**Background**
A state purchasing office buys equipment by tender for volunteer fire brigades. The brigades want to look along fire edges, flood banks and blocked tracks from a few kilometres away. They need a long-range quadcopter with 8-inch propellers, flown by live video. It is delivered assembled. The brigades already own batteries, handsets and goggles.

**Goals**
- Carry the brigades' six-cell pack: 22.2 V, 6 Ah, up to 0.9 kg.
- Hover for 15 minutes on 80% of that pack.
- Give total thrust of three times the take-off weight in short climbs.
- Reach about 22,700 rpm unloaded on a full pack, to suit the brigades' tuning files.
- Let the camera be set by hand from level to 35° up, and stay there in flight.
- Let a crew change a broken arm with hand tools, leaving the electronics in place.

**Constraints**
- 2,000 aircraft a year, at a works cost of no more than €280 each.
- At most 750 g without battery.
- It travels ready to fly, propellers and antennas fitted, in a box of 550 x 500 x 230 mm inside. The battery travels separately.
- It must survive a push of 100 N, forwards or backwards, at any motor.
- It is used outdoors in dry weather, from grass and gravel.
- It mates with an XT60 battery plug, 915 MHz handsets and analogue 5.8 GHz goggles. The video licence allows 2.5 W.
- It takes the stocked 19 mm wide cameras, which have M2 threads in their sides.
- The maker is a small aircraft assembler with general machining, sheet working, plastics, printing and electronics assembly, and with suppliers for castings, composites, coatings and catalogue parts.

The designer's answer:

**1. Loads that size the aircraft**

With the 0.9 kg pack and about 0.7 kg of aircraft, take-off mass is 1.6 kg, or 15.7 N. Each rotor carries 3.9 N in a hover. I size the structure for 20 N a rotor, a short burst at five times that. All four together then load the pack with 80 / 1.6 = 50 m/s², gravity included, so it presses on its deck with 45 N. The other case is the 100 N push at a motor.

**2. Rotor spacing from the box**

The rotors stand 278.5 mm apart across and 238 mm apart lengthwise. With 203 mm propellers the swept plan is 482 x 441 mm, inside 550 x 500. Folding arms would pack smaller, but the box doesn't ask for it, and each fold adds a joint that can work loose. A square layout of the same diagonal also fits, but leaves 56 mm between the left and right discs instead of 75 mm. The wider gap keeps the blades further out of the picture.

**3. Separate arms in a flat sandwich**

A one-piece cross has fewer joints, but one broken arm scraps it, and it nests badly on a sheet. A moulded shell needs large tools and hand lay-up, which the €280 won't bear at 2,000 a year. So four arms of one shape, two turned over, lie between a bottom and a middle plate, each 3 mm thick.

Two M3 screws hold each root. A notch lets the arm slide off the electronics' stack screw, so the boards stay in.

Arms and plates are carbon fibre epoxy sheet, 3K twill, 50 GPa; order by the stock entry in the parts list. The arm is 10.5 x 6 mm and stands 146 mm clear of the plates:
- Deflection: 20 x 146³ / (3 x 50,000 x 189) = 2.2 mm. At 4 mm thick it would be 7.4 mm.
- Root stress: 20 x 146 / 63 = 46 MPa.

**4. Side braces for the push**

A 100 N push along the aircraft puts 81 N across an arm. Alone, the arm would see 81 x 146 / 110 = 108 MPa. A 2 mm brace joins the front and rear arms on each side and roughly halves the root's share. It lies under the arms, clear of the motor leads.

**5. Direct-drive rotors**

A gearbox would add mass and wear, and an outrunner already turns at propeller speed. A 28 x 12 mm stator wound for 900 rpm/V gives 900 x 25.2 = 22,700 rpm unloaded.

| For each rotor | Needed | Available |
|---|---|---|
| Hover | about 0.07 N m | 0.25 N m lasting |
| 20 N burst | about 0.35 N m | 0.42 N m nominal peak |

Torque is 0.0106 N m/A, so 24 A gives 0.25 and 40 A gives 0.42. Magnetic saturation may bring the peak down to about 0.39, still to be tested.

At 0.25 N m and about 15,000 rpm the shaft takes 390 W. If half of that does ideal work on a 0.032 m² disc, thrust is about 14 N.

The propeller pulls the bell upwards. A screw under the shaft takes that pull, through an O-ring, to the lower 685 bearing and its shoulder. The load is 20 N, against a static rating of a few hundred newtons. The O-ring also takes up end play, with a shim chosen for each motor.

**6. A 35 mm bay set by the camera**

The lens rim sweeps 15.6 mm about its pivot. The pivot is 16 mm above the bay's floor and 19 mm below its roof, so the lens clears both at any tilt. A servo would add mass for a setting made on the ground. Two M2 screws form the pivot, and two more run in arc slots that stop the camera at 8° down and 40° up. In a 50 m/s² climb the 5 g camera needs under 3 N mm. The two slot screws, 6 mm from the pivot, give 2 x 50 x 0.2 x 6 = 120 N mm at only 50 N of clamp each.

The same height holds the two boards on silicone grommets, and the video transmitter behind them.

**7. Power, leads and a leaning antenna**

- The speed controller has four channels of 24 A lasting and 40 A peak. The flight controller sits above it, joined by an eight-way harness.
- Three leads run along each arm, under two ties in front and three at the rear.
- Each battery lead is tied to a rear root standoff, so the tie takes a pull on the plug before the solder does.
- A 20 mm hook-and-loop strap round the top plate's waist holds the pack. The pad alone would let it fall if the aircraft rolled over, when the pack pulls with 9 N. Round a pack of about 50 x 55 mm, the 300 mm strap overlaps itself by about 80 mm, and 80 x 20 mm at 0.05 N/mm² holds 80 N.
- On the same socket, an upright video antenna would stand 232 mm high and miss the box. The tail mount leans it back 42°, and its stem bends up again. The height becomes about 204 mm, and the dome reaches no further back than the rear propellers do.

**Making the pieces**

- Arms, plates, braces and camera plates: routed from flat sheet. Inside corners keep a radius, and tab slots get corner reliefs.
- Standoffs, motor bases, bell caps, flux rings, shafts: turned from bar or tube. Bases and caps are then milled, and shafts hardened and ground.
- Propellers: moulded in PA6-GF30, one tool for each hand, with the bore moulded in the same shot as the blades.
- Tail mount: moulded in TPU. Holes that cross the mould's pull are drilled afterwards.
- Feet and battery pad: die-cut foam and EPDM.
- Boards: etched FR4, placed and reflowed.
- Bought: wound stators, magnets, bearings, camera, transmitter, receiver, antennas, connectors, battery strap, fasteners.

**Assembly and service**

1. Press the nuts into the middle plate. Lay the arms on the bottom plate, cover them and drive the root screws.
2. Fit standoffs, braces and feet.
3. Build each motor, balance its bell in two planes, choose the shim, and screw the motor to its arm.
4. Fit transmitter, receiver and speed controller. Solder the leads and tie the battery leads.
5. Fit flight controller, tail with its T antenna, and camera, then the top plate, pad and battery strap.
6. Fit the video antenna and the arm ties, then the balanced propellers.

To change an arm, cut its ties and take out four motor screws, two brace screws and two root screws. Slacken the stack screw beside the root, with its nuts held, because it clamps the arm between the plates too. The motor stays on its leads while the arm slides out.

**Check against the brief**

| Target | Verdict |
|---|---|
| Box 550 x 500 x 230 mm | Met: 482 x 441 x about 204 mm |
| 750 g without battery | To be tested: 648 g specified; a tally of pieces gives nearer 689 g, and leads and board components may add 45 g, which leaves 16 g for the fuse |
| 0.9 kg pack | Met: 45 N bends the deck by about 0.2 mm, and the strap holds about 80 N against the pack's 9 N |
| 15 min hover | To be tested: about 14 A gives 4.8 Ah / 14 A = 20 min |
| Three times weight | To be tested: 4 x 14 / 15.7 = 3.6 |
| 22,700 rpm | Met by winding and voltage |
| Camera level to 35° up | Met for range, 8° down to 40° up; the clamp's hold under vibration is to be tested |
| 100 N push | To be tested: 108 MPa in the arm even without its brace |
| Arm change | To be tested: the boards stay in, but a stack screw must be slackened in a tight space |
| Plug, radio links, camera | Met by the bought parts for the XT60 plug, 5.8 GHz video at 2.5 W and the 19 mm width. Still to be asked of the buyer: the handsets' protocol, which the receiver must share, and whether the cameras' M2 threads sit 6 mm apart, as the slots need |
| View from a few kilometres | Not shown: the reach of both links has to be worked out with the brigades' goggles and handsets, then flown |
| Grass and gravel, dry | To be tested: the blades turn about 38 mm above the ground, and taller grass would call for higher feet; gravel is missed until the feet are thicker, see the brace screws below |
| €280 | Not costed: parts and labour have to be priced before release; served by flat routed parts, one arm shape and bought stators |

Weak spots accepted, the first and third only with a change:
- All four motors at 0.25 N m draw about 70 A through a 60 A plug, so firmware holds the mean to 60 A over a minute, and bursts to 120 A for 10 s. Protection against a shorted lead, which could start a fire, is missed. Before release the plus lead needs a fuse that carries those bursts and clears a short. Its rating, its place on the lead and its hold against vibration have to be worked out.
- The speed controller loses an estimated 18 W at that load and needs the airflow of flight. It must not run loaded on a bench in still air. Since someone will try it, firmware eases the throttle once the board passes 100 °C, but leaves enough to hover. The board rises about 60 K in flight, so it gets there on a 40 °C day, and hotter days may shorten climbs. The limit is still to be tested.
- The brace screws end 2 mm above the ground. Longer ones would touch it, and soft feet may let these touch in a hard landing. Gravel can reach them in any landing, so the 8 mm feet must become thicker; the model doesn't show that yet.
- The motors and boards aren't sealed, so rain grounds the aircraft.

The model doesn't yet have the fuse.

design.py (build123d, millimetres) builds the pieces and their assembly, and ends with product, the parts list, where each made piece names the folder of its shop programs. Its other words: bodies: what moves as one, the first standing still; joins: how the copies of a body hold; joints: a tree, each at 0 in the pose drawn; holds_by: the pair that keeps a setting, or hand, or load; flexible: thin and springy; stops: copies that meet at the end of a range; cables: drawn only; order: each copy with the way it comes from, and how far; show: about six seconds of the product at work; in_place: wound, tied or threaded where it sits; yearly: how many are made in a year; spec: the ratings, loads, sizes and flows of such a product; turn: leaves its place by turning; drives: what moves each axis; tools: tool points with their payload; balances: it walks, flies, swims or balances; tolerances: datums, sizes and fits that matter, by piece. Part 1 of 2:

FILE: design.py
"""8-inch FPV quadcopter. The nose points to -y, so the aircraft's right side is -x."""
from functools import cache
from math import cos, radians, sin, tan

from build123d import *


# ---- Levels ----
FOOT_T, ARM_T, PLATE_T, BAY_H, TOP_T, BRACE_T, CHEEK_T, PAD_T = 8, 6, 3, 35, 2, 2, 2.5, 2
Z_ARM = FOOT_T
Z_BOTTOM = Z_ARM - PLATE_T
Z_SEAT = Z_ARM + ARM_T
Z_BAY = Z_SEAT + PLATE_T
Z_TOP = Z_BAY + BAY_H
Z_DECK = Z_TOP + TOP_T

# ---- Frame. Outlines are corners (x, y, radius); symmetric ones give the half with x >= 0 ----
M3_HOLE, M2_HOLE, PRESS_NUT_HOLE, RELIEF_D = 3.2, 2.2, 4.2, 1.6
PRESS_NUT_D, PRESS_NUT_H, KNURL_D, KNURL_TEETH = 5.56, 1.5, 4.68, 18  # PEM KF2-M3
MOTOR_X, MOTOR_Y, ARM_ANGLE = 278.5 / 2, 238 / 2, 35.5
CORNERS = [(-1, -1), (1, -1), (1, 1), (-1, 1)]
ROTORS = ["front right rotor", "front left rotor", "rear left rotor", "rear right rotor"]
BLADE_ANGLES = [34, 21, 6, 43]
NOSE_POST, ROOT_POST, TAIL_POST, PRESS_NUT = (15.3, -88), (9.2, 34), (9.3, 96), (18.3, 26.5)
STACK_PITCH, SMALL_PITCH, VTX_Y = 30.5, 20, 61  # the 30.5 and 20 board patterns
ARM_W, ARM_GAP = 10.5, 0.2
NOTCH_L = 8  # lets an arm slide off the stack screw
ARM_HEAD = [(-17, ARM_W / 2, 8), (-8, 11.8, 3), (-1.5, 8.8, 5), (7, 11.8, 3.5), (13.5, 4.8, 12), (23.5, 0, 1.5)]  # along, across the arm, from the motor
ARM_LUG = [(-8, -11.8, 3), (-14, -10, 5), (-21, -12.8, 4), (-34, -12.8, 4), (-40, -ARM_W / 2, 3)]
ARM_ROOT = [(23, 27, 3), (19.5, 19, 6), (19.5, 12, 3), (15.4, 9, 1.5), (9.5, 17.3, 6), (ARM_GAP / 2, 24, 1.5), (ARM_GAP / 2, 33, 1.5), (6, 38.5, 3)]
SHANK_END = (-145, -146.5)
SHAFT_RELIEF_D, MOTOR_PCD, MOTOR_PCD_SMALL = 7, 19, 16
BRACE_SCREWS = [(-31, -8.9), (-23, -8.9)]
BRACE_SIDE = [(114, 94.5, 3), (128, 104.5, 3), (131.6, 99, 3), (122.5, 30, 60)]
BRACE_SLOT = [(121.8, 69.5, 1.5), (125.4, 69.5, 1.5), (128.6, 94.4, 1.5), (121.8, 89.6, 1.5)]
TOP_OUTLINE = [(0, -87.3, 0), (5.5, -87.3, 4), (8.7, -92, 5), (8.7, -98.3, 1), (12.5, -98, 3), (17.6, -93.5, 8), (20, -86.5, 6), (17.8, -82, 4), (15, -79.5, 2),
               (15, -43, 10), (16.4, -36, 10), (13.3, -24, 15), (13.3, 21, 15), (16.3, 35, 15), (11.2, 80.5, 4), (15, 86, 3), (13.6, 91, 8), (13.4, 100.3, 3.9),
               (5.3, 100.3, 3.9), (5.3, 91, 4.5), (0, 91, 0)]
TOP_FRONT_WINDOW = [(0, -80, 2.5), (4.8, -76.5, 2.5), (4.6, -50, 3), (0, -46, 2.5)]
TOP_REAR_WINDOW = [(0, 39.3, 3), (8.6, 45.5, 2), (5.6, 64.5, 2), (3.2, 67, 1.5), (3.2, 71, 1.5), (0, 73.5, 2)]
SOCKET_HOLE_Y, SMA_HOLE, TIE_HOLE_X, TIE_HOLE_D = 84, 6.5, 6.4, 2
MIDDLE_OUTLINE = [(0, -101.5, 0), (6.5, -101.5, 3), (10, -104.8, 2.5), (17, -99, 8), (20.3, -89, 7), (18, -82, 4), (15.3, -79, 3), (15.3, -41, 4), (23.8, -29, 4),
                  (19.5, -19, 6), (19.5, 19, 6), (23.8, 29, 4), (16, 40, 4), (16, 75, 6), (11.5, 82, 6), (13.6, 91, 8), (13.4, 100.3, 3.9), (0, 100.3, 0)]
MIDDLE_WINDOWS = [[(0, -82, 2.5), (5, -78, 2.5), (5, -63.5, 2.5), (0, -59, 2.5)], [(0, -54, 2.5), (4.5, -51, 2.5), (4.5, -46, 2.5), (0, -43, 2.5)],
                  [(0, 52, 2.5), (5, 56, 2.5), (5, 66, 2.5), (0, 70, 2.5)], [(0, -7.5, 2.5), (6, -3.5, 2.5), (6, 3.5, 2.5), (0, 7.5, 2.5)]]
WIRE_TIE_HOLE = (4.3, -56.3)
BOTTOM_OUTLINE = [(0, -38.5, 0), (16.5, -38.5, 4), (23.8, -28.5, 4), (19.5, -19, 6), (19.5, 19, 6), (23.8, 28.5, 4), (16.5, 38.5, 4), (0, 38.5, 0)]
BOTTOM_WINDOW = [(0, -16, 3), (8, -9, 3), (8, 9, 3), (0, 16, 3)]
CAMERA_W, CAMERA_TAP, TAB_Y, TAB_L, TAB_PLAY = 19, 4.5, -85, 6, 0.2  # 19 micro camera
CHEEK_X = (CAMERA_W + CHEEK_T) / 2
CHEEK_H = BAY_H - 0.1
CHEEK_OUTLINE = [(-76, 0, 1), (-103, 0, 1.5), (-109.5, 9, 10), (-109.5, 22, 14), (-98, CHEEK_H, 3), (-77, CHEEK_H, 1), (-78, 29, 4), (-84, 18, 12), (-77, 6, 4)]  # y, height in the bay
CHEEK_WINDOWS = [[(-101, 22, 1.5), (-86.5, 22, 1.5), (-83, 30, 1.5), (-95, 30, 1.5)], [(-92.5, 4.5, 1.5), (-81.5, 4.5, 1.5), (-86, 12, 1.5), (-90.5, 12, 1.5)]]
TAB_RELIEF_R = 1.1
PIVOT_Y, PIVOT_Z, CAMERA_DIP = -95, 33, 8
TILT_RANGE, TILT_ARM = 48, 6  # a second screw runs in an arc slot under the pivot
POST_D, POST_THREAD, POST_DRILL, M3_CORE = 5, 9.5, 12, 2.5
FOOT_L, FOOT_W, FOOT_R, FOOT_AT = 28, 12.5, 4, -57
PAD_L, PAD_W, PAD_R = 58, 25, 1
STRAP_W, STRAP_T, STRAP_IN = 20, 1.5, 13.3  # the strap lies against the top plate's waist
TIES_AT = [(-77, -135), (-77, -135), (-41.5, -86, -135), (-72.5, -101, -135)]
TIE_W, TIE_T, TIE_HEAD, SLEEVE_AT, SLEEVE_L = 2.5, 1, (4.2, 4.4, 3.2), -17.5, 8.5

# ---- 2812 motor; heights from its seat ----
VOLTS_FULL, LASTING_AMPS = 25.2, 24
BELL_D, RING_BORE, MOTOR_H = 33.2, 30.6, 26.8
STATOR_D, STATOR_H, STATOR_BORE, STATOR_Z, SLOTS, POLES, AIR_GAP = 28, 12, 13, 7, 12, 14, 0.25
YOKE_D, TOOTH_W, SHOE_R, SHOE_ARC, COIL_END, MAGNET_ARC = 17, 2.2, 12.8, 24, 2.2, 18
BASE_D, BASE_T, SHOULDER_D, TUBE_H, TUBE_BORE, SCALLOP_D, SCALLOP_AT = 26, 4, 15, 20.5, 9.5, 11, 13.5
BEARING_BORE, BEARING_D, BEARING_W, LOWER_BEARING_Z = 5, 11, 5, 3.5  # 685
UPPER_BEARING_Z = TUBE_H - BEARING_W
GLUE_GAP, PRESS_FIT, BEARING_FIT, SLIP_FIT, LEAD_IN = 0.04, 0.03, 0.01, 0.01, 0.3
RING_Z, RING_H, RING_BAND = 5.5, 15.5, [-0.009, 0.009]  # the band holds for its bore and for the cap's spigot
SPIGOT_Z, RIM_Z = STATOR_Z + STATOR_H, RING_Z + RING_H
SPACER_W, SPACER_H = 1.8, 2.5  # teeth on the cap's spigot, one between each two magnets
SPACER_Z = SPIGOT_Z - SPACER_H
PUTTY_T, PUTTY_H, PUTTY_ARC, PUTTY_Z = 1, 1.2, 24, (5.6, 20)  # balancing dabs in two planes; their size and angle differ from bell to bell
CAP_PROFILE = [(BELL_D / 2, 22.8), (15.6, 23.8), (7.5, 25.5), (6.5, 26)]
COLLAR_D, COLLAR_T = 6.8, 1.2  # the propeller nut clamps propeller and cap against this collar of the shaft
NECK_D, NECK_L = 4.8, 1  # grinding reliefs beside the collar
CAP_HUB_D, CAP_BOSS_D, CAP_RECESS_D, CAP_RECESS_Z, CAP_BOSS_Z = 13, 9, 28.6, 22.2, TUBE_H + COLLAR_T
WINDOWS, WINDOW_IN, WINDOW_OUT, WINDOW_R, SPOKE_W = 6, 7.6, 14.2, 1.6, 2
SHAFT_D, SHAFT_OUT, SHAFT_THREAD, SHAFT_HOLLOW_D, SHAFT_HOLLOW_L = 5, 15.5, 9, 2, 10  # M5 propeller shaft
ORING_GAP, WASHER_T, SHAFT_TAP, SHAFT_DRILL = 0.8, 0.5, 6.5, 8.5
SHIM_D, SHIM_T = 7, 0.3  # chosen for each motor from 0.15 to 0.7 in steps of 0.05, to squeeze the O-ring by 0.2
SHAFT_Z = LOWER_BEARING_Z - SHIM_T - ORING_GAP
SHAFT_L, COLLAR_AT, SEAT_END = MOTOR_H + SHAFT_OUT - SHAFT_Z, TUBE_H - SHAFT_Z, MOTOR_H - LEAD_IN - SHAFT_Z

# ---- 8 x 4 propeller: radius, chord ahead of and behind the blade's axis, blade angle, height of the axis, thickness ----
HUB_D, HUB_H, HUB_BORE, BLADES, CAMBER, EDGE_T, DRAFT = 13.5, 7.5, 5.02, 3, 0.04, 0.6, 1
HUB_BAND = [-0.04, 0.035]  # of the bore
POCKET_D, POCKET_H, POCKET_AT = (1.9, 1.6), 5.5, 4.65  # cored from below, between the blades' roots
BLADE = [(4.5, 4.5, 4.5, 20, 3.1, 6.3), (9, 4.9, 4.6, 25, 2.9, 4.9), (16, 7, 6.2, 27, 2.6, 3.4), (25, 8.4, 9.2, 26, 2.4, 2.4), (35, 9.2, 10.6, 24, 2.6, 2),
         (45, 9.5, 10, 20, 2.9, 1.8), (55, 9.5, 8.5, 16.5, 3.1, 1.7), (65, 9, 6.9, 14, 3.2, 1.5), (75, 7.9, 5.5, 12, 3.2, 1.4), (85, 6.3, 4.4, 11, 3.1, 1.2),
         (93, 4.4, 3.6, 10, 3, 1.1), (98.5, 2.8, 3.1, 9.5, 2.9, 1), (101.5, 1.2, 2.8, 9, 2.9, 0.9)]

# ---- Boards. Sockets are (x, y, turn): the middle of the mouth, which faces -y before the turn ----
BOARD_T, GROMMET_HOLE, GROMMET_D, GROMMET_LIP, NUT_H = 1.6, 4, 6.2, 3.2, 2.4
ESC_W, ESC_L, ESC_R, FC_W, FC_R = 42.5, 44.5, 7, 38, 3
ESC_TAB_W, ESC_FRONT, ESC_REAR = 18, -26, 30  # tongues for the harness socket, and for battery leads and capacitor
ESC_OUTLINE = [(0, ESC_FRONT, 0), (ESC_TAB_W / 2, ESC_FRONT, 2), (ESC_TAB_W / 2, -ESC_L / 2, 1), (ESC_W / 2, -ESC_L / 2, ESC_R),
               (ESC_W / 2, ESC_L / 2, ESC_R), (ESC_TAB_W / 2, ESC_L / 2, 1), (ESC_TAB_W / 2, ESC_REAR, 4), (0, ESC_REAR, 0)]
FC_OUTLINE = [(FC_W / 2, -FC_W / 2, FC_R), (FC_W / 2, FC_W / 2, FC_R)]
Z_ESC = Z_BAY + NUT_H + GROMMET_LIP
Z_FC = Z_ESC + BOARD_T + 2 * GROMMET_LIP
PHASE_PAD_X, PHASE_PAD_YS, BATTERY_PAD = 19.4, (2.1, 6.2, 10.3), (4.8, 22.6)
PHASE_HOLE, BATTERY_HOLE, SOCKET_IN = 1.4, 3.5, 0.8
ESC_SOCKET, FC_SOCKET, CAMERA_SOCKET = (1, ESC_FRONT + SOCKET_IN, 0), (1, SOCKET_IN - FC_W / 2, 0), (-8.5, SOCKET_IN - FC_W / 2, 0)
VTX_SOCKET, RX_SOCKET, USB_SOCKET = (5.5, FC_W / 2 - SOCKET_IN, 180), (-5, FC_W / 2 - SOCKET_IN, 180), (-FC_W / 2 - 0.5, 0, -90)
SOCKET_L, SOCKET_H, PLUG_OUT, PLUG_GRIP = 4.25, 2.9, 1.5, 0.04  # JST SH
PHASE_FILLET, BATTERY_FILLET = (2.7, 3.2, 3), (5.2, 5.2, 3)
CAPACITOR_D, CAPACITOR_L, CAPACITOR_Y, CAPACITOR_LEAD, CAPACITOR_HOLE, CAPACITOR_PAD = 10, 16.5, 27.5, 0.8, 1.1, (2.5, 26.3)  # it juts out behind the rear tongue
VTX_W, VTX_LEG, VTX_SHELL, VTX_BOARD_T, VTX_SINK, FAN_D = 36, 3, 1.5, 1.2, 8, 25
VTX_INLET = (11, -16)
RX_Y, RX_SIZE = 85.5, (18, 11, 3.5)

# ---- Tail; the mount's heights from the floor of the bay ----
SLEEVE_D, SLEEVE_H, SLEEVE_BORE = 9.4, BAY_H - 0.2, (5.4, 4.8)
HOOD_W, HOOD_Y, HOOD_R, HOOD_WALL, ROOF_T, DOOR_W = 23.5, (98, 114.5), 5, 2.2, 2.5, 13.5
HOOD_H, HOOD_STEP_Y = 39.5, 101.2
SMA_Y, SMA_Z, SMA_TILT, SMA_D = 108.5, 35, 42, 6.35  # SMA, 1/4-36
SMA_FLANGE, SMA_FLANGE_T, SMA_SCREW_X, SMALL_WASHER_T = (16, 5.7), 2, 6.1, 0.3  # two-hole SMA flange, under the roof
FORK, FORK_H = [(8.4, 110), (10.9, 108), (14.4, 132), (11.6, 132)], 7
EYE_D, EYE_X, EYE_BOSS = 2.6, 13.4, (4.2, 7, 1.2)  # the prongs' closed eyes stretch over the T antenna's tips and grip its collars
DIPOLE_Y, DIPOLE_Z, DIPOLE_SPAN, DIPOLE_BODY, DIPOLE_COLLAR = 131, 3.6, 151, 22.4, 2.8
STEM_D, STEM_L, STEM_BEND, DOME_D, DOME_H, PLUG_SEAT = 4, 138, 17, 33, 17, 3
XT60_AT, XT60_TILT, XT60_ROLL, XT60_PITCH = (2, 102.5, 67), 42, -28, 7.2
MOTOR_WIRE, BATTERY_WIRE, SIGNAL_WIRE = 2.2, 4.2, 0.8
LEAD_TIE_Z, LEAD_TIE_TURN, LEAD_TIE_AT = 33, 35, (POST_D + BATTERY_WIRE) / 2  # each battery lead is tied to the standoff that it passes
LEAD_WAYS = [[(21.6, 32.6, 18.2), (12.3, 28, 23.3), (9.9, 22.2, 25.6), (9.6, 16.2, 26.9), (12.2, 12.4, 27.2)],
             [(20.5, 34.6, 18.2), (12.9, 30.6, 26.6), (10, 21.6, 29.4), (8.3, 14.4, 28.3), (10.4, 9.9, 27.5)],
             [(17, 36.1, 19.2), (11.7, 30.1, 24.5), (9.2, 23.3, 27.4), (5.8, 12.2, 27.5), (9.7, 5.6, 28.1)]]  # a motor's leads, between standoff and grommet

UP = (Align.CENTER, Align.CENTER, Align.MIN)
DOWN = (Align.CENTER, Align.CENTER, Align.MAX)


def outline(corners, plane=Plane.XY):
    """A face through corners (x, y, radius)."""
    clockwise = sum(a[0] * b[1] - a[1] * b[0] for a, b in zip(corners, corners[1:] + corners[:1])) < 0
    with BuildSketch() as sketch:
        Polygon(*[c[:2] for c in (corners[::-1] if clockwise else corners)], align=None)
        for x, y, radius in corners:
            if radius:
                fillet(sketch.vertices().sort_by_distance((x, y, 0))[0], radius)
    return plane * sketch.face()


def both_sides(half):
    """The whole of an outline that is symmetric about x = 0."""
    half = [c for c in half if c[0] or c[2]]
    return half + [(-x, y, r) for x, y, r in reversed(half) if x]


def section(points):
    """A half section (radius, z), to be turned about z."""
    return outline([(r, z, 0) for r, z in points], Plane.XZ)


def pair(x, y):
    return [(-x, y), (x, y)]


def four(x, y):
    return [(i * x, j * y) for i, j in CORNERS]


def on_arm(along, across):
    """From the rear left arm's own coordinates to the frame's."""
    a = radians(ARM_ANGLE)
    return MOTOR_X + along * cos(a) - across * sin(a), MOTOR_Y + along * sin(a) + across * cos(a)


def to_arm(x, y):
    a, x, y = radians(ARM_ANGLE), x - MOTOR_X, y - MOTOR_Y
    return x * cos(a) + y * sin(a), y * cos(a) - x * sin(a)


STACK_HOLES = four(STACK_PITCH / 2, STACK_PITCH / 2)
PHASE_PADS = [spot for y in PHASE_PAD_YS for spot in four(PHASE_PAD_X, y)]
VTX_HOLES = [(x, VTX_Y + y) for x, y in four(SMALL_PITCH / 2, SMALL_PITCH / 2)]
END_POSTS = pair(*NOSE_POST) + pair(*TAIL_POST)
POSTS = four(*ROOT_POST) + END_POSTS
BRACE_HOLES = [on_arm(*p) for p in BRACE_SCREWS]
TAB_SLOTS = pair(CHEEK_X, TAB_Y)
SLOT_SIZE = (CHEEK_T + TAB_PLAY, TAB_L + TAB_PLAY)
SLOT_RELIEFS = [(x + i, y + j) for x, y in TAB_SLOTS for i, j in four(SLOT_SIZE[0] / 2 - 0.2, SLOT_SIZE[1] / 2 - 0.2)]


# ---- Routed laminate ----
def make_arm():
    shank = [(SHANK_END[0], -ARM_W / 2, 2), *[(*to_arm(x, y), r) for x, y, r in ARM_ROOT], (SHANK_END[1] - 3, ARM_W / 2, 4)]
    corners = ARM_HEAD + [(u, -v, r) for u, v, r in ARM_HEAD[-2:1:-1]] + ARM_LUG + shank
    with BuildPart() as arm:
        extrude(outline(corners), ARM_T)
        with BuildSketch():
            Circle(SHAFT_RELIEF_D / 2)
            with PolarLocations((MOTOR_PCD + MOTOR_PCD_SMALL) / 4, 4, 45):
                SlotCenterToCenter((MOTOR_PCD - MOTOR_PCD_SMALL) / 2, M3_HOLE)
            with Locations(*BRACE_SCREWS, to_arm(*ROOT_POST), to_arm(*PRESS_NUT)):
                Circle(M3_HOLE / 2)
            with Locations(Vector(to_arm(STACK_PITCH / 2, STACK_PITCH / 2)) - Vector(NOTCH_L / 2, 0)):
                SlotCenterToCenter(NOTCH_L, M3_HOLE)
        extrude(amount=ARM_T, mode=Mode.SUBTRACT)
    return arm.part


def make_brace():
    with BuildPart() as brace:
        extrude(outline(BRACE_SIDE + [(x, -y, r) for x, y, r in reversed(BRACE_SIDE)]), BRACE_T)
        for end in (1, -1):
            extrude(outline([(x, end * y, r) for x, y, r in BRACE_SLOT]), BRACE_T, mode=Mode.SUBTRACT)
            with Locations(*[(x, end * y) for x, y in BRACE_HOLES]):
                Hole(M3_HOLE / 2)
    return brace.part


def make_bottom_plate():
    with BuildPart() as plate:
        extrude(outline(both_sides(BOTTOM_OUTLINE)), PLATE_T)
        extrude(outline(both_sides(BOTTOM_WINDOW)), PLATE_T, mode=Mode.SUBTRACT)
        with Locations(*four(*ROOT_POST), *four(*PRESS_NUT), *STACK_HOLES):
            Hole(M3_HOLE / 2)
    return plate.part


def make_middle_plate():
    with BuildPart() as plate:
        extrude(outline(both_sides(MIDDLE_OUTLINE)), PLATE_T)
        for window in MIDDLE_WINDOWS:
            extrude(outline(both_sides(window)), PLATE_T, mode=Mode.SUBTRACT)
        with Locations(*POSTS, *STACK_HOLES):
            Hole(M3_HOLE / 2)
        with Locations(*four(*PRESS_NUT)):
            Hole(PRESS_NUT_HOLE / 2)
        with Locations(*VTX_HOLES, *four(SMALL_PITCH / 2, SMALL_PITCH / 2), *pair(*WIRE_TIE_HOLE)):
            Hole(M2_HOLE / 2)
        with Locations(*TAB_SLOTS):
            Box(*SLOT_SIZE, PLATE_T, align=UP, mode=Mode.SUBTRACT)
        with Locations(*SLOT_RELIEFS):
            Hole(RELIEF_D / 2)
    return plate.part


def make_top_plate():
    with BuildPart() as plate:
        extrude(outline(both_sides(TOP_OUTLINE)), TOP_T)
        for window in (TOP_FRONT_WINDOW, TOP_REAR_WINDOW):
            extrude(outline(both_sides(window)), TOP_T, mode=Mode.SUBTRACT)
        with Locations(*POSTS):
            Hole(M3_HOLE / 2)
        with Locations((0, SOCKET_HOLE_Y)):
            Hole(SMA_HOLE / 2)
        with Locations(*pair(TIE_HOLE_X, SOCKET_HOLE_Y)):
            Hole(TIE_HOLE_D / 2)
        with Locations(*TAB_SLOTS):
            Box(*SLOT_SIZE, TOP_T, align=UP, mode=Mode.SUBTRACT)
        with Locations(*SLOT_RELIEFS):
            Hole(RELIEF_D / 2)
    return plate.part


def make_camera_plate():
    """Lies flat: x is the frame's y, y the height in the bay."""
    with BuildPart() as plate:
        extrude(outline(CHEEK_OUTLINE), CHEEK_T)
        with BuildSketch():
            with Locations((TAB_Y, -PLATE_T + 0.2)):
                Rectangle(TAB_L, PLATE_T, align=(Align.CENTER, Align.MIN))
            with Locations((TAB_Y, Z_DECK - Z_BAY)):
                Rectangle(TAB_L, TOP_T + 1, align=(Align.CENTER, Align.MAX))
        extrude(amount=CHEEK_T)
        with Locations(*[(TAB_Y + side * (TAB_L / 2 + TAB_RELIEF_R), z) for side in (1, -1) for z in (0, CHEEK_H)]):
            Hole(TAB_RELIEF_R)
        for window in CHEEK_WINDOWS:
            extrude(outline(window), CHEEK_T, mode=Mode.SUBTRACT)
        with Locations((PIVOT_Y, PIVOT_Z - Z_BAY)):
            Hole(M2_HOLE / 2)
        with BuildSketch():
            SlotArc(Pos(PIVOT_Y, PIVOT_Z - Z_BAY) * Edge.make_circle(TILT_ARM, start_angle=270 + CAMERA_DIP - TILT_RANGE, end_angle=270 + CAMERA_DIP), M2_HOLE)
        extrude(amount=CHEEK_T, mode=Mode.SUBTRACT)
    return plate.part


def make_standoff():
    point = M3_CORE / 2 * tan(radians(31))
    bore = [(0, POST_DRILL + point), (M3_CORE / 2, POST_DRILL), (M3_CORE / 2, POST_THREAD), (1.5, POST_THREAD), (1.5, 0), (POST_D / 2 - 0.2, 0), (POST_D / 2, 0.2)]
    with BuildPart() as post:
        revolve(section(bore + [(r, BAY_H - z) for r, z in reversed(bore)]), Axis.Z)
    return post.part


def make_foot():
    with BuildPart() as foot:
        with BuildSketch():
            RectangleRounded(FOOT_L, FOOT_W, FOOT_R)
        extrude(amount=FOOT_T)
    return foot.part


def make_battery_pad():
    with BuildPart() as pad:
        with BuildSketch():
            RectangleRounded(PAD_W, PAD_L, PAD_R)
        extrude(amount=PAD_T)
    return pad.part


# ---- Motor ----
def make_motor_base():
    seat, tube, lower = (BEARING_D - BEARING_FIT) / 2, (STATOR_BORE - GLUE_GAP) / 2, LOWER_BEARING_Z + BEARING_W
    with BuildPart() as base:
        revolve(section([(seat + LEAD_IN, 0), (BASE_D / 2, 0), (BASE_D / 2, BASE_T - LEAD_IN), (BASE_D / 2 - LEAD_IN, BASE_T), (SHOULDER_D / 2, BASE_T), (SHOULDER_D / 2, STATOR_Z),
                         (tube, STATOR_Z), (tube, TUBE_H - LEAD_IN), (tube - LEAD_IN, TUBE_H), (seat + LEAD_IN, TUBE_H), (seat, TUBE_H - LEAD_IN), (seat, UPPER_BEARING_Z),
                         (TUBE_BORE / 2, UPPER_BEARING_Z), (TUBE_BORE / 2, lower), (seat, lower), (seat, LEAD_IN)]), Axis.Z)
        with PolarLocations(SCALLOP_AT, 4):
            Cylinder(SCALLOP_D / 2, BASE_T, align=UP, mode=Mode.SUBTRACT)
        with PolarLocations(MOTOR_PCD / 2, 4, 45):
            Cylinder(1.5, BASE_T, align=UP, mode=Mode.SUBTRACT)  # M3
    return base.part


def bell_window():
    with BuildSketch() as window:
        Polygon((0, 0), (BELL_D, -BELL_D * tan(radians(180 / WINDOWS))), (BELL_D, BELL_D * tan(radians(180 / WINDOWS))), align=None)
        offset(amount=-SPOKE_W / 2, kind=Kind.INTERSECTION)
        Circle(WINDOW_OUT, mode=Mode.INTERSECT)
        Circle(WINDOW_IN, mode=Mode.SUBTRACT)
        fillet(window.vertices(), WINDOW_R)
    return window.sketch


def make_bell_cap():
    bore, spigot = SHAFT_D / 2, (RING_BORE + PRESS_FIT) / 2
    with BuildPart() as cap:
        revolve(section([(bore, CAP_BOSS_Z + LEAD_IN), (bore + LEAD_IN, CAP_BOSS_Z), (CAP_BOSS_D / 2, CAP_BOSS_Z), (CAP_BOSS_D / 2, CAP_RECESS_Z), (CAP_RECESS_D / 2, CAP_RECESS_Z),
                         (CAP_RECESS_D / 2, SPACER_Z), (spigot - LEAD_IN, SPACER_Z), (spigot - LEAD_IN, SPIGOT_Z + 0.1), (spigot, SPIGOT_Z + 0.1 + LEAD_IN), (spigot, RIM_Z), (BELL_D / 2, RIM_Z),
                         *CAP_PROFILE, (CAP_HUB_D / 2, MOTOR_H), (bore + LEAD_IN, MOTOR_H), (bore, MOTOR_H - LEAD_IN)]), Axis.Z)
        for k in range(WINDOWS):
            extrude(Location((0, 0, CAP_RECESS_Z), 360 / WINDOWS * k) * bell_window(), MOTOR_H - CAP_RECESS_Z, dir=(0, 0, 1), mode=Mode.SUBTRACT)
        with BuildSketch(Plane.XY.offset(SPACER_Z)):
            Circle(BELL_D / 2)
            with PolarLocations(spigot, POLES):
                Rectangle(2 * (BELL_D - CAP_RECESS_D), SPACER_W, mode=Mode.SUBTRACT)
        extrude(amount=SPACER_H, mode=Mode.SUBTRACT)
    return cap.part


def make_flux_ring():
    with BuildPart() as ring:
        revolve(section([(RING_BORE / 2, RING_Z), (BELL_D / 2, RING_Z), (BELL_D / 2, RIM_Z), (RING_BORE / 2 + LEAD_IN, RIM_Z), (RING_BORE / 2, RIM_Z - LEAD_IN)]), Axis.Z)
    return ring.part


def make_motor_shaft():
    point, r, seat = tan(radians(31)), (SHAFT_D - SLIP_FIT) / 2, (SHAFT_D + PRESS_FIT) / 2
    neck, shoulder = NECK_D / 2, COLLAR_AT + COLLAR_T
    collar = [(r, COLLAR_AT - NECK_L), (neck, COLLAR_AT - NECK_L), (neck, COLLAR_AT), (COLLAR_D / 2, COLLAR_AT), (COLLAR_D / 2, shoulder),
              (neck, shoulder), (neck, shoulder + NECK_L), (seat, shoulder + NECK_L), (seat, SEAT_END), (r, SEAT_END)]
    with BuildPart() as shaft:
        revolve(section([(0, SHAFT_DRILL + M3_CORE / 2 * point), (M3_CORE / 2, SHAFT_DRILL), (M3_CORE / 2, SHAFT_TAP), (1.5, SHAFT_TAP), (1.5, 0), (r - LEAD_IN, 0), (r, LEAD_IN), *collar,
                         (r, SHAFT_L - 0.5), (r - 0.5, SHAFT_L), (SHAFT_HOLLOW_D / 2, SHAFT_L), (SHAFT_HOLLOW_D / 2, SHAFT_L - SHAFT_HOLLOW_L), (0, SHAFT_L - SHAFT_HOLLOW_L - SHAFT_HOLLOW_D / 2 * point)]), Axis.Z)
    return shaft.part


def make_stator_core():
    shoe = section([(SHOE_R, 0), (STATOR_D / 2, 0), (STATOR_D / 2, STATOR_H), (SHOE_R, STATOR_H)])
    with BuildPart() as core:
        Cylinder(YOKE_D / 2, STATOR_H, align=UP)
        with PolarLocations((SHOE_R + 0.5) / 2, SLOTS):
            Box(SHOE_R + 0.5, TOOTH_W, STATOR_H, align=UP)
        revolve([Rot(0, 0, 360 / SLOTS * k - SHOE_ARC / 2) * shoe for k in range(SLOTS)], Axis.Z, SHOE_ARC)
        Hole(STATOR_BORE / 2)
    return core.part


def coil():
    with BuildPart() as wound:
        for r in (YOKE_D / 2 + 0.1, SHOE_R - 0.6):
            with BuildSketch(Plane.YZ.offset(r)):
                width = 2 * r * tan(radians(180 / SLOTS)) - 0.4
                RectangleRounded(width, STATOR_H + 2 * COIL_END, min(width / 2 - 0.2, COIL_END))
        loft()
        Box(STATOR_D, TOOTH_W, STATOR_H, mode=Mode.SUBTRACT)
    return wound.part


def make_winding():
    with BuildPart() as winding:
        with Locations((0, 0, STATOR_H / 2)), PolarLocations(0, SLOTS):
            add(coil())
        revolve(section([(8, -1.4), (9.2, -1.4), (9.2, -0.5), (8, -0.5)]), Axis.Z)  # the links from coil to coil
    return winding.part


def make_magnet():
    inner, outer = STATOR_D / 2 + AIR_GAP, (RING_BORE - GLUE_GAP) / 2
    with BuildPart() as magnet:
        revolve(section([(inner, 0), (outer, 0), (outer, STATOR_H), (inner, STATOR_H)]), Axis.Z, MAGNET_ARC)
    return magnet.part


def make_putty(bore):
    outer = (bore - GLUE_GAP) / 2
    with BuildPart() as dab:
        revolve(section([(outer - PUTTY_T, 0), (outer, 0), (outer, PUTTY_H), (outer - PUTTY_T, PUTTY_H)]), Axis.Z, PUTTY_ARC)
    return dab.part


# ---- Propeller ----
def camber_line(row, hand, stations):
    """Points of a blade's mean line at fractions of its chord, from the leading edge. hand 1 turns clockwise seen from above."""
    r, ahead, behind, angle, height, _ = row
    chord = ahead + behind
    return [Vector(r, hand * (s * chord - ahead), height - (s * chord - ahead) * tan(radians(angle)) + 4 * CAMBER * chord * s * (1 - s)) for s in stations]


def aerofoil(row, hand):
    stations, fullness = (0, 0.08, 0.2, 0.35, 0.55, 0.78, 1), (0, 0.58, 0.92, 1, 0.83, 0.45, 0)
    rise = [Vector(0, 0, (EDGE_T + (row[5] - EDGE_T) * f) / 2) for f in fullness]
    mean = camber_line(row, hand, stations)
    back, face = [p + h for p, h in zip(mean, rise)], [p - h for p, h in zip(mean, rise)]
    return Face(Wire([Edge.make_spline(back, parameters=list(stations)), Edge.make_line(back[-1], face[-1]),
                      Edge.make_spline(face[::-1], parameters=[1 - s for s in stations[::-1]]), Edge.make_line(face[0], back[0])]))


def blade(hand):
    with BuildPart() as one:
        loft([aerofoil(row, hand) for row in BLADE])
    return one.part


@cache
def propeller(hand):
    with BuildPart() as prop:
        Cone(HUB_D / 2, HUB_D / 2 - HUB_H * tan(radians(DRAFT)), HUB_H, align=UP)
        chamfer(prop.edges().sort_by(Axis.Z)[-1], LEAD_IN)
        with PolarLocations(0, BLADES):
            add(blade(hand))
        Hole(HUB_BORE / 2)
        Cone(HUB_BORE / 2 + LEAD_IN, HUB_BORE / 2, LEAD_IN, align=UP, mode=Mode.SUBTRACT)
        with PolarLocations(POCKET_AT, BLADES, 180 / BLADES):
            Cone(POCKET_D[0] / 2, POCKET_D[1] / 2, POCKET_H, align=UP, mode=Mode.SUBTRACT)
    return prop.part


def make_propeller_cw():
    return propeller(1)


def make_propeller_ccw():
    return propeller(-1)


# ---- Tail mount ----
ROOF = Plane((0, SMA_Y, SMA_Z), x_dir=(1, 0, 0), z_dir=(0, sin(radians(SMA_TILT)), cos(radians(SMA_TILT))))


def hood(inset, front, roof):
    """The hood's outer body, or the room inside it."""
    x, y = HOOD_W / 2 - inset, HOOD_Y[1] - inset
    with BuildPart() as body:
        extrude(outline([(-x, front, 0), (x, front, 0), (x, y, HOOD_R - inset), (-x, y, HOOD_R - inset)]), HOOD_H + inset, taper=DRAFT)
        split(bisect_by=ROOF.offset(-roof), keep=Keep.BOTTOM)
    return body.part


def hood_door():
    """Open up to the roof, so that the socket's flange can be turned into place."""
    with BuildPart() as door:
        extrude(outline(both_sides([(DOOR_W / 2, SMA_Y, 0), (DOOR_W / 2, HOOD_Y[1] + 3, 0)])), SMA_Z, taper=4)
        split(bisect_by=ROOF.offset(-ROOF_T), keep=Keep.BOTTOM)
    return door.part


def tail_moulding():
    step = [(HOOD_Y[0] - 1, SLEEVE_H - 0.5, 0), (HOOD_STEP_Y, SLEEVE_H - 0.5, 0), (HOOD_STEP_Y + 0.5, HOOD_H + 1, 0), (HOOD_Y[0] - 1, HOOD_H + 1, 0)]
    with BuildPart() as mount:
        add(hood(0, HOOD_Y[0], 0))
        for side in (1, -1):
            extrude(outline([(side * x, y, 0) for x, y in FORK]), FORK_H, taper=DRAFT)
        with BuildSketch(), Locations(*pair(EYE_X, DIPOLE_Y)):
            RectangleRounded(*EYE_BOSS)
        extrude(amount=FORK_H, taper=DRAFT)
        add(hood(HOOD_WALL, HOOD_Y[0] - 2, ROOF_T), mode=Mode.SUBTRACT)
        add(hood_door(), mode=Mode.SUBTRACT)
        extrude(outline(step, Plane.YZ), HOOD_W, both=True, mode=Mode.SUBTRACT)
        with Locations(*pair(*TAIL_POST)):
            Cone(SLEEVE_D / 2, SLEEVE_D / 2 - SLEEVE_H * tan(radians(DRAFT)), SLEEVE_H, align=UP)
            Cone(SLEEVE_BORE[0] / 2, SLEEVE_BORE[1] / 2, SLEEVE_H, align=UP, mode=Mode.SUBTRACT)
    return mount.part


def make_tail_mount():
    with BuildPart() as mount:
        add(tail_moulding())
        with Locations(ROOF.location):
            Cylinder(SMA_HOLE / 2, 2 * ROOF_T + 1, mode=Mode.SUBTRACT)
            with Locations(*pair(SMA_SCREW_X, 0)):
                Cylinder(M2_HOLE / 2, 2 * ROOF_T + 1, mode=Mode.SUBTRACT)
        with Locations((0, DIPOLE_Y, DIPOLE_Z)):
            Cylinder(EYE_D / 2, 2 * HOOD_W, rotation=(0, 90, 0), mode=Mode.SUBTRACT)
    return mount.part


# ---- Boards, bare ----
def stack_board(half):
    with BuildPart() as board:
        extrude(outline(both_sides(half)), BOARD_T)
        with Locations(*STACK_HOLES):
            Hole(GROMMET_HOLE / 2)
    return board.part


def make_speed_controller():
    with BuildPart() as board:
        add(stack_board(ESC_OUTLINE))
        with Locations(*pair(*BATTERY_PAD)):
            Hole(BATTERY_HOLE / 2)
        with Locations(*PHASE_PADS):
            Hole(PHASE_HOLE / 2)
        with Locations(*pair(*CAPACITOR_PAD)):
            Hole(CAPACITOR_HOLE / 2)
    return board.part


def make_flight_controller():
    return stack_board(FC_OUTLINE)


# ---- Bought parts ----
def turned(points):
    with BuildPart() as part:
        revolve(section(points), Axis.Z)
    return part.part


def tube(bore, outside, height):
    return turned([(bore / 2, 0), (outside / 2, 0), (outside / 2, height), (bore / 2, height)])


def make_button_screw(length):
    """ISO 7380 M3."""
    with BuildPart() as screw:
        with BuildSketch(Plane.XZ):
            with BuildLine():
                Polyline((1.15, 1.65), (0, 1.65), (0, -length), (1.15, -length), (1.5, 0.35 - length), (1.5, 0), (2.85, 0), (2.85, 0.25))
                RadiusArc((2.85, 0.25), (1.15, 1.65), -3)
            make_face()
        revolve(axis=Axis.Z)
        with BuildSketch(Plane.XY.offset(1.65)):
            RegularPolygon(0.98, 6, major_radius=False)
        extrude(amount=-1.05, mode=Mode.SUBTRACT)
    return screw.part


def make_cap_screw(length):
    """ISO 4762 M2."""
    with BuildPart() as screw:
        revolve(section([(0, -length), (0.75, -length), (1, 0.25 - length), (1, 0), (1.9, 0), (1.9, 1.8), (1.75, 2), (0, 2)]), Axis.Z)
        with BuildSketch(Plane.XY.offset(2)):
            RegularPolygon(0.75, 6, major_radius=False)
        extrude(amount=-1.1, mode=Mode.SUBTRACT)
    return screw.part


def make_nut(thread, flats, height, collar=0, flange=0):
    with BuildPart() as nut:
        with BuildSketch():
            RegularPolygon(flats / 2, 6, major_radius=False)
        extrude(amount=height)
        revolve(section([(0, 0), (flats / 2, 0), (flats * 0.6, flats * 0.07), (flats * 0.6, height - flats * 0.07), (flats / 2, height), (0, height)]), Axis.Z, mode=Mode.INTERSECT)
        if collar:
            with Locations((0, 0, height)):
                Cone(flats * 0.47, flats * 0.4, collar, align=UP)
        if flange:
            revolve(section([(0, 0), (flange / 2, 0), (flange / 2, 0.8), (flats / 2 - 0.2, 1.7), (0, 1.7)]), Axis.Z)
            Cone(thread / 2 + 0.65, thread / 2, 0.65, align=UP, mode=Mode.SUBTRACT)
        Hole(thread / 2)
    return nut.part


def make_press_nut():
    """A broaching nut: its knurl cuts its own splines into the laminate."""
    with BuildPart() as nut:
        Cylinder(PRESS_NUT_D / 2, PRESS_NUT_H, align=UP)
        with BuildSketch():
            Polygon(*[Vector((PRESS_NUT_HOLE if k % 2 else KNURL_D) / 2, 0).rotate(Axis.Z, 180 / KNURL_TEETH * k) for k in range(2 * KNURL_TEETH)], align=None)
        extrude(amount=-PRESS_NUT_H)
        Hole(1.5)
    return nut.part


def make_o_ring():
    with BuildPart() as ring:
        Torus(SHAFT_D / 2 + 0.5, 0.5)
    return ring.part


def make_grommet():
    lip, waist, top = GROMMET_D / 2, GROMMET_HOLE / 2, BOARD_T + GROMMET_LIP
    return turned([(1.5, -GROMMET_LIP), (lip - 0.6, -GROMMET_LIP), (lip, -1), (lip, 0), (waist, 0), (waist, BOARD_T), (lip, BOARD_T), (lip, BOARD_T + 1), (lip - 0.6, top), (1.5, top)])


def make_socket(ways):
    with BuildPart() as socket:
        Box(ways + 2, SOCKET_L, SOCKET_H, align=(Align.CENTER, Align.MIN, Align.MIN))
        with Locations((0, 0, SOCKET_H / 2)):
            Box(ways + 0.6, 3, 1.8, align=(Align.CENTER, Align.MIN, Align.CENTER), mode=Mode.SUBTRACT)
    return socket.part


def make_plug(ways):
    with BuildPart() as plug:
        with Locations((0, 0, SOCKET_H / 2)):
            Box(ways + 0.6 + PLUG_GRIP, 3, 1.8, align=(Align.CENTER, Align.MIN, Align.CENTER))
            Box(ways + 2, PLUG_OUT, 2.6, align=(Align.CENTER, Align.MAX, Align.CENTER))
    return plug.part


def make_usb_socket():
    """USB Type-C receptacle."""
    with BuildPart() as socket:
        with BuildSketch(Plane.XZ), Locations((0, 1.6)):
            RectangleRounded(8.9, 3.2, 1.2)
        extrude(amount=-7.3)
        with BuildSketch(Plane.XZ), Locations((0, 1.6)):
            RectangleRounded(8.34, 2.56, 1)
            Rectangle(6.7, 0.7, mode=Mode.SUBTRACT)
        extrude(amount=-6.2, mode=Mode.SUBTRACT)
    return socket.part


def make_capacitor():
    """It lies along y on the board's top face, its leads bent down into their holes."""
    x, y = CAPACITOR_PAD
    with BuildPart() as can:
        with BuildSketch(Plane.XZ.offset(-CAPACITOR_Y)), Locations((0, CAPACITOR_D / 2)):
            Circle(CAPACITOR_D / 2)
        extrude(amount=-CAPACITOR_L)
        fillet(can.edges().filter_by(GeomType.CIRCLE), 0.6)
        for side in (1, -1):
            with BuildLine() as lead:
                FilletPolyline((side * x, y, -BOARD_T - 0.6), (side * x, y, CAPACITOR_D / 2), (side * x, CAPACITOR_Y, CAPACITOR_D / 2), radius=CAPACITOR_LEAD)
            with BuildSketch(Plane.XY.offset(-BOARD_T - 0.6)), Locations((side * x, y)):
                Circle(CAPACITOR_LEAD / 2)
            sweep(path=lead.wire())
    return can.part


def make_solder_fillet(size, hole):
    with BuildPart() as joint:
        Box(*size, align=UP)
        fillet(joint.edges().filter_by_position(Axis.Z, 0.1, size[2]), 0.42 * size[0])
        Cylinder(hole / 2 - 0.05, BOARD_T, align=DOWN)
    return joint.part


def make_tie():
    half, top = ARM_W / 2, ARM_T + MOTOR_WIRE + 0.1
    inside = [(half, 0, 0), (half, ARM_T, 0), (1.5 * MOTOR_WIRE, top, 1), (-1.5 * MOTOR_WIRE, top, 1), (-half, ARM_T, 0), (-half, 0, 0)]
    outside = [(half + TIE_T, -TIE_T, 1), (half + TIE_T, ARM_T + 0.4, 1), (1.5 * MOTOR_WIRE + 0.4, top + TIE_T, 2), (-1.5 * MOTOR_WIRE - 0.4, top + TIE_T, 2), (-half - TIE_T, ARM_T + 0.4, 1), (-half - TIE_T, -TIE_T, 1)]
    with BuildPart() as tie:
        with Locations((0, 0, top + 0.1)):
            Box(*TIE_HEAD, align=UP)
        fillet(tie.edges().group_by(Axis.Z)[-1], 0.8)
        extrude(outline(outside, Plane.YZ), TIE_W / 2, both=True)
        extrude(outline(inside, Plane.YZ), TIE_W / 2, both=True, mode=Mode.SUBTRACT)
    return tie.part


def make_lead_tie(side):
    """Slantwise round an upright standoff at the origin and a battery lead that passes it along y."""
    apart, half = LEAD_TIE_AT, POST_D / 2 / cos(radians(45))
    slant = Plane((apart / 2, 0, 0), x_dir=(1, 0, 0), z_dir=(0, side, 1))
    with BuildPart() as tie:
        with BuildSketch(slant):
            RectangleRounded(2 * (apart + TIE_T) + 0.4, 2 * (half + TIE_T), half)
            RectangleRounded(2 * apart, 2 * half, half - TIE_T, mode=Mode.SUBTRACT)
        extrude(amount=TIE_W / 2, both=True)
        with Locations(slant.location * Pos(0, -side * (half + TIE_T / 2)) * Rot(side * 90, 0, 0)):
            Box(*TIE_HEAD, align=UP)
        Cylinder(POST_D / 2, BAY_H, mode=Mode.SUBTRACT)
        with Locations((apart, 0, 0)):
            Cylinder(BATTERY_WIRE / 2, BAY_H, rotation=(90, 0, 0), mode=Mode.SUBTRACT)
    return tie.part


def make_battery_strap():
    """Closed on the empty pad, as it travels; its spare length isn't drawn."""
    with BuildPart() as strap:
        with BuildSketch(Plane.XZ), Locations((0, (TOP_T + PAD_T) / 2)):
            RectangleRounded(2 * (STRAP_IN + STRAP_T), TOP_T + PAD_T + 2 * STRAP_T, STRAP_T)
            Rectangle(2 * STRAP_IN, TOP_T + PAD_T, mode=Mode.SUBTRACT)
        extrude(amount=STRAP_W / 2, both=True)
    return strap.part


def make_lead_sleeve():
    with BuildPart() as sleeve:
        with BuildSketch(Plane.YZ), Locations((0, 2)):
            RectangleRounded(3 * MOTOR_WIRE + 2, 4, 1.6)
            SlotOverall(3 * MOTOR_WIRE + 0.4, MOTOR_WIRE + 0.3, mode=Mode.SUBTRACT)
        extrude(amount=-SLEEVE_L)
    return sleeve.part


# The camera's parts lie about its pivot, and it looks along -y.
def make_camera_housing():
    with BuildPart() as housing:
        with BuildSketch(Plane.XZ):
            RectangleRounded(CAMERA_W, CAMERA_W, 2)
        extrude(amount=2.5, both=True)
        with BuildSketch(Plane.XZ):
            Circle(7.2)
        extrude(amount=5.5)
        with BuildSketch(Plane.XZ.offset(2.5)):
            Circle(6)  # M12 lens mount
        extrude(amount=3, mode=Mode.SUBTRACT)
        for side in (1, -1):
            with BuildSketch(Plane.YZ.offset(side * CAMERA_W / 2)), Locations((0, 0), (0, -TILT_ARM)):
                Circle(1)  # M2
            extrude(amount=-side * CAMERA_TAP, mode=Mode.SUBTRACT)
    return housing.part


def make_camera_lens():
    return turned([(0, 2.5), (6, 2.5), (6, 6.5), (4.8, 8), (4.8, 9.5), (6.9, 10.5), (6.9, 13.6), (6.4, 14.2), (4.2, 14.2), (2.8, 13.4), (0, 13.4)])


def make_camera_glass():
    with BuildPart() as glass:
        with BuildSketch(Plane.XZ):
            with BuildLine():
                Polyline((0, 14.1), (0, 13.4), (2.6, 13.4))
                RadiusArc((2.6, 13.4), (0, 14.1), -5.2)
            make_face()
        revolve(axis=Axis.Z)
    return glass.part


def make_camera_board():
    with BuildPart() as board:
        with BuildSketch(Plane.XZ.offset(-2.5)):
            RectangleRounded(CAMERA_W - 0.6, CAMERA_W + 1, 1)
        extrude(amount=-1.2)
    return board.part


def make_camera_socket():
    with BuildPart() as socket:
        with Locations((0, 3.7, 4.5)):
            Box(9.5, 4.5, 5, align=(Align.CENTER, Align.MIN, Align.MIN))
    return socket.part


def make_transmitter_shell():
    with BuildPart() as shell:
        with BuildSketch(Plane.XY.offset(VTX_LEG)):
            RectangleRounded(VTX_W, VTX_W, 3)
        extrude(amount=VTX_SHELL)
        with GridLocations(SMALL_PITCH, SMALL_PITCH, 2, 2):
            Cylinder(2.5, VTX_LEG, align=UP)
            Hole(1)  # M2
    return shell.part


def make_transmitter_board():
    with BuildPart() as board:
        with BuildSketch():
            RectangleRounded(VTX_W, VTX_W, 3)
        extrude(amount=VTX_BOARD_T)
        with Locations((0, VTX_W / 2, VTX_BOARD_T)):
            Box(3.6, 4, 3.6, align=(Align.CENTER, Align.MAX, Align.MIN))  # MMCX jack
        with Locations((*VTX_INLET, VTX_BOARD_T)):
            Box(8, SOCKET_H, SOCKET_L, align=UP)  # JST SH, six ways, upright
    return board.part


def make_transmitter_heat_sink():
    with BuildPart() as sink:
        with BuildSketch():
            RectangleRounded(VTX_W - 2, VTX_W - 9, 2)
        extrude(amount=VTX_SINK)
        with Locations((0, 0, 1.5)):
            Cylinder(FAN_D / 2, VTX_SINK, align=UP, mode=Mode.SUBTRACT)
            with GridLocations(0, 3, 1, 7):
                Box(VTX_W, 1.6, VTX_SINK - 2.7, align=UP, mode=Mode.SUBTRACT)
    return sink.part


def make_transmitter_fan():
    with BuildPart() as fan:
        Cylinder(7.5, VTX_SINK - 1.5, align=UP)
        with PolarLocations(9, 7), Locations((0, 0, 3.6)):
            Box(5, 5.5, 0.6, rotation=(35, 0, 0))
    return fan.part


def make_receiver():
    with BuildPart() as receiver:
        Box(*RX_SIZE, align=UP)
        fillet(receiver.edges().filter_by(Axis.X), 1.2)
    return receiver.part


def make_sma_socket():
    with BuildPart() as socket:
        revolve(section([(0, -ROOF_T - 9), (1.8, -ROOF_T - 9), (1.8, -ROOF_T - 5), (2.6, -ROOF_T - 5), (2.6, -ROOF_T), (SMA_D / 2, -ROOF_T), (SMA_D / 2, 8), (0, 8)]), Axis.Z)
        with BuildSketch(Plane.XY.offset(-ROOF_T)):
            SlotOverall(*SMA_FLANGE)
            with Locations(*pair(SMA_SCREW_X, 0)):
                Circle(1, mode=Mode.SUBTRACT)  # M2
        extrude(amount=-SMA_FLANGE_T)
    return socket.part


def make_antenna_plug():
    with BuildPart() as plug:
        with BuildSketch():
            RegularPolygon(4, 6, major_radius=False)
        extrude(amount=8)
        Cylinder(SMA_D / 2, 8 - PLUG_SEAT, align=UP, mode=Mode.SUBTRACT)
    return plug.part


STEM_R = STEM_L / radians(STEM_BEND)
STEM_START = 8 + 14
DOME_PLACE = Location((0, -STEM_R * (1 - cos(radians(STEM_BEND))), STEM_START + STEM_R * sin(radians(STEM_BEND))), (STEM_BEND, 0, 0))


def make_antenna_stem():
    with BuildPart() as stem:
        with BuildSketch(Plane.XY.offset(STEM_START)):
            Circle(STEM_D / 2)
        revolve(axis=Axis((0, -STEM_R, STEM_START), (1, 0, 0)), revolution_arc=STEM_BEND)
        revolve(section([(0, 8), (3, 8), (3, STEM_START - 4), (STEM_D / 2, STEM_START), (0, STEM_START)]), Axis.Z)
    return stem.part


def make_antenna_dome():
    with BuildPart() as dome:
        revolve(outline([(STEM_D / 2 + 0.1, -11, 0), (3, -11, 0), (4.2, -1, 2), (DOME_D / 2, 0, 1.2), (DOME_D / 2 - 0.8, DOME_H, 11), (0, DOME_H, 0), (0, DOME_H - 1, 0),
                         (DOME_D / 2 - 1.8, DOME_H - 1, 10), (DOME_D / 2 - 1, 1, 0), (STEM_D / 2 + 0.1, 0, 0)], Plane.XZ), Axis.Z)
    return dome.part


def make_antenna_radiator():
    """Three circuit discs on the feed, with four shorting pins."""
    with BuildPart() as radiator:
        Cylinder(STEM_D / 2 - 0.2, 12, align=UP)
        with Locations(*[(0, 0, z) for z in (3, 7, 11)]):
            Cylinder(11, 1, align=UP)
        with Locations((0, 0, 3)), PolarLocations(9, 4):
            Cylinder(0.5, 9, align=UP)
    return radiator.part


def make_t_antenna():
    return turned([(0, -DIPOLE_BODY / 2), (3, -DIPOLE_BODY / 2), (3, DIPOLE_BODY / 2), (0, DIPOLE_BODY / 2)])


def make_t_antenna_whip():
    root, tip = DIPOLE_BODY / 2, DIPOLE_SPAN / 2
    return turned([(0, tip), (1, tip), (1.5, tip - 1), (1.5, tip - 13), (0.65, tip - 15), (0.65, 16.5), (DIPOLE_COLLAR / 2, 15.5), (DIPOLE_COLLAR / 2, root), (0, root)])

def xt60_outline(grow):
    x, y = 7.8 + grow, 4.1 + grow
    return outline([(x, -y, 0.5), (x, y, 0.5), (2.8 - x, y, 0.5), (-x, y - 2.8, 0.5), (-x, 2.8 - y, 0.5), (2.8 - x, -y, 0.5)])


def make_battery_plug():
    with BuildPart() as plug:
        extrude(xt60_outline(0), 16)
        extrude(Pos(0, 0, 16) * xt60_outline(-0.8), -8, mode=Mode.SUBTRACT)
    return plug.part


def make_plug_cap():
    with BuildPart() as cap:
        extrude(xt60_outline(-0.2), 9)
        with Locations(*pair(XT60_PITCH / 2, 0)):
            Hole(BATTERY_WIRE / 2 + 0.2)
    return cap.part


def make_plug_pin():
    return turned([(0, 0), (1.75, 0), (1.75, 6.3), (1.2, 7), (0, 7)])


# ---- Places ----
def arm_place(corner, z):
    """At a motor, x outward along its arm."""
    i, j = corner
    return Location((i * MOTOR_X, j * MOTOR_Y, z), j * (ARM_ANGLE if i > 0 else 180 - ARM_ANGLE))


def socket_place(socket, z):
    return Location((*socket[:2], z + BOARD_T), socket[2])


FLIP = Rot(180, 0, 0)
SEATS = [arm_place(c, Z_SEAT) for c in CORNERS]
BELLS = [Location((i * MOTOR_X, j * MOTOR_Y, Z_SEAT), a) for (i, j), a in zip(CORNERS, BLADE_ANGLES)]
BRACE_BOLTS = [(i * x, j * y) for i in (1, -1) for j in (1, -1) for x, y in BRACE_HOLES]
CAMERA = Location((0, PIVOT_Y, PIVOT_Z), (CAMERA_DIP, 0, 0))
CAMERA_SCREWS = [CAMERA * Location((side * (CAMERA_W / 2 + CHEEK_T), 0, z), (0, side * 90, 0)) for side in (-1, 1) for z in (0, -TILT_ARM)]
SMA = Pos(0, 0, Z_BAY) * ROOF.location
ANTENNA = SMA * Pos(0, 0, PLUG_SEAT)
XT60 = Location(XT60_AT, (-XT60_TILT, 0, 0)) * Rot(0, 0, XT60_ROLL)
Z_VTX_BOARD = Z_BAY + VTX_LEG + VTX_SHELL
EIGHT_WAY = [socket_place(ESC_SOCKET, Z_ESC), socket_place(FC_SOCKET, Z_FC)]
SIX_WAY, FOUR_WAY, THREE_WAY = (socket_place(socket, Z_FC) for socket in (VTX_SOCKET, RX_SOCKET, CAMERA_SOCKET))
CAPS = [bell * Rot(0, 0, 180 / WINDOWS) for bell in BELLS]
SMA_SCREWS = [SMA * Pos(x, y) for x, y in pair(SMA_SCREW_X, 0)]
LEAD_TIES = {side: Location((side * ROOT_POST[0], ROOT_POST[1], LEAD_TIE_Z), side * (90 - LEAD_TIE_TURN) - 90) for side in (1, -1)}

if __name__ == "__main__":
    arm, brace, cheek, standoff, foot, tie, sleeve = make_arm(), make_brace(), make_camera_plate(), make_standoff(), make_foot(), make_tie(), make_lead_sleeve()
    base, core, winding, cap, ring, magnet, shaft = make_motor_base(), make_stator_core(), make_winding(), make_bell_cap(), make_flux_ring(), make_magnet(), make_motor_shaft()
    inner_ring, outer_ring, o_ring, washer, small_washer = tube(BEARING_BORE, 6.9, BEARING_W), tube(7.3, BEARING_D, BEARING_W), make_o_ring(), tube(3.2, 7, WASHER_T), tube(2.2, 5, SMALL_WASHER_T)
    screw = {length: make_button_screw(length) for length in (5, 10, 12, 14, 16, 35)}
    small_screw, nut, lock_nut, prop_nut = make_cap_screw(6), make_nut(3, 5.5, NUT_H), make_nut(3, 5.5, NUT_H, 1.6), make_nut(5, 8, 4.2, 1.2, 11.8)
    press_nut, grommet, pin = make_press_nut(), make_grommet(), make_plug_pin()
    wave_washer, shim, ring_putty, cap_putty = tube(2.2, 5, WASHER_T), tube(SHAFT_D, SHIM_D, SHIM_T), make_putty(RING_BORE), make_putty(CAP_RECESS_D)
    phase_fillet, battery_fillet = make_solder_fillet(PHASE_FILLET, PHASE_HOLE), make_solder_fillet(BATTERY_FILLET, BATTERY_HOLE)
    socket, plug = ({ways: make(ways) for ways in (3, 4, 6, 8)} for make in (make_socket, make_plug))
    assembly = Compound(children=[
        Location((0, 0, Z_BOTTOM)) * make_bottom_plate(),  # Bottom plate-1
        *[(arm_place((i, j), Z_ARM) if i == j else arm_place((i, j), Z_SEAT) * FLIP) * arm for i, j in CORNERS],  # Arm
        Location((0, 0, Z_SEAT)) * make_middle_plate(),  # Middle plate-1
        Location((0, 0, Z_TOP)) * make_top_plate(),  # Top plate-1
        *[Location((0, 0, Z_ARM - BRACE_T), turn) * brace for turn in (0, 180)],  # Brace
        *[Plane((x - CHEEK_T / 2, 0, Z_BAY), x_dir=(0, 1, 0), z_dir=(1, 0, 0)).location * cheek for x in (-CHEEK_X, CHEEK_X)],  # Camera plate
        *[Location((x, y, Z_BAY)) * standoff for x, y in POSTS],  # Standoff
        *[Location((x, y, Z_BAY)) * press_nut for x, y in four(*PRESS_NUT)],  # Press nut
        *[Location((x, y, Z_BOTTOM)) * FLIP * screw[14] for x, y in four(*PRESS_NUT)],  # Root screw with thread lock
        *[Location((x, y, Z_BOTTOM)) * FLIP * screw[16] for x, y in four(*ROOT_POST)],  # Arm screw with thread lock
        *[Location((x, y, Z_SEAT)) * FLIP * screw[10] for x, y in END_POSTS],  # Standoff screw with thread lock
        *[Location((x, y, Z_DECK)) * screw[10] for x, y in POSTS],  # Top plate screw with thread lock
        *[Location((x, y, Z_SEAT)) * screw[12] for x, y in BRACE_BOLTS],  # Brace screw with thread lock
        *[Location((x, y, Z_ARM - BRACE_T)) * FLIP * nut for x, y in BRACE_BOLTS],  # Brace nut
        *[arm_place(c, 0) * Pos(FOOT_AT, 0) * foot for c in CORNERS],  # Foot
        Location((0, 0, Z_DECK)) * make_battery_pad(),  # Battery pad-1
        Location((0, 0, Z_TOP)) * make_battery_strap(),  # Battery strap-1
        *[seat * base for seat in SEATS],  # Motor base
        *[seat * Pos(0, 0, STATOR_Z) * core for seat in SEATS],  # Stator core
        *[seat * Pos(0, 0, STATOR_Z) * winding for seat in SEATS],  # Stator winding
        *[seat * Pos(0, 0, z) * outer_ring for seat in SEATS for z in (LOWER_BEARING_Z, UPPER_BEARING_Z)],  # Bearing outer ring
        *[seat * Pos(0, 0, z) * inner_ring for seat in SEATS for z in (LOWER_BEARING_Z, UPPER_BEARING_Z)],  # Bearing inner ring
        *[seat * Rot(0, 0, a) * Pos(MOTOR_PCD / 2, 0, -ARM_T) * FLIP * screw[10] for seat in SEATS for a in range(45, 360, 90)],  # Motor screw with thread lock
        *[place * cap for place in CAPS],  # Bell cap
        *[bell * ring for bell in BELLS],  # Rotor flux ring
        *[place * Location((0, 0, STATOR_Z), 360 / POLES * (k + 0.5) - MAGNET_ARC / 2) * magnet for place in CAPS for k in range(POLES)],  # Rotor magnet
        *[bell * Pos(0, 0, PUTTY_Z[0]) * ring_putty for bell in BELLS],  # Ring putty
        *[bell * Location((0, 0, PUTTY_Z[1]), 180) * cap_putty for bell in BELLS],  # Cap putty
        *[bell * Pos(0, 0, SHAFT_Z) * shaft for bell in BELLS],  # Motor shaft
        *[bell * Pos(0, 0, SHAFT_Z + ORING_GAP) * shim for bell in BELLS],  # Preload shim
        *[bell * Pos(0, 0, SHAFT_Z + ORING_GAP / 2) * o_ring for bell in BELLS],  # Preload O-ring
        *[bell * Pos(0, 0, SHAFT_Z - WASHER_T) * washer for bell in BELLS],  # Shaft washer
        *[bell * Pos(0, 0, SHAFT_Z - WASHER_T) * FLIP * screw[5] for bell in BELLS],  # Shaft screw with thread lock
        *[bell * Pos(0, 0, MOTOR_H) * make_propeller_cw() for bell in BELLS[0::2]],  # Propeller CW
        *[bell * Pos(0, 0, MOTOR_H) * make_propeller_ccw() for bell in BELLS[1::2]],  # Propeller CCW
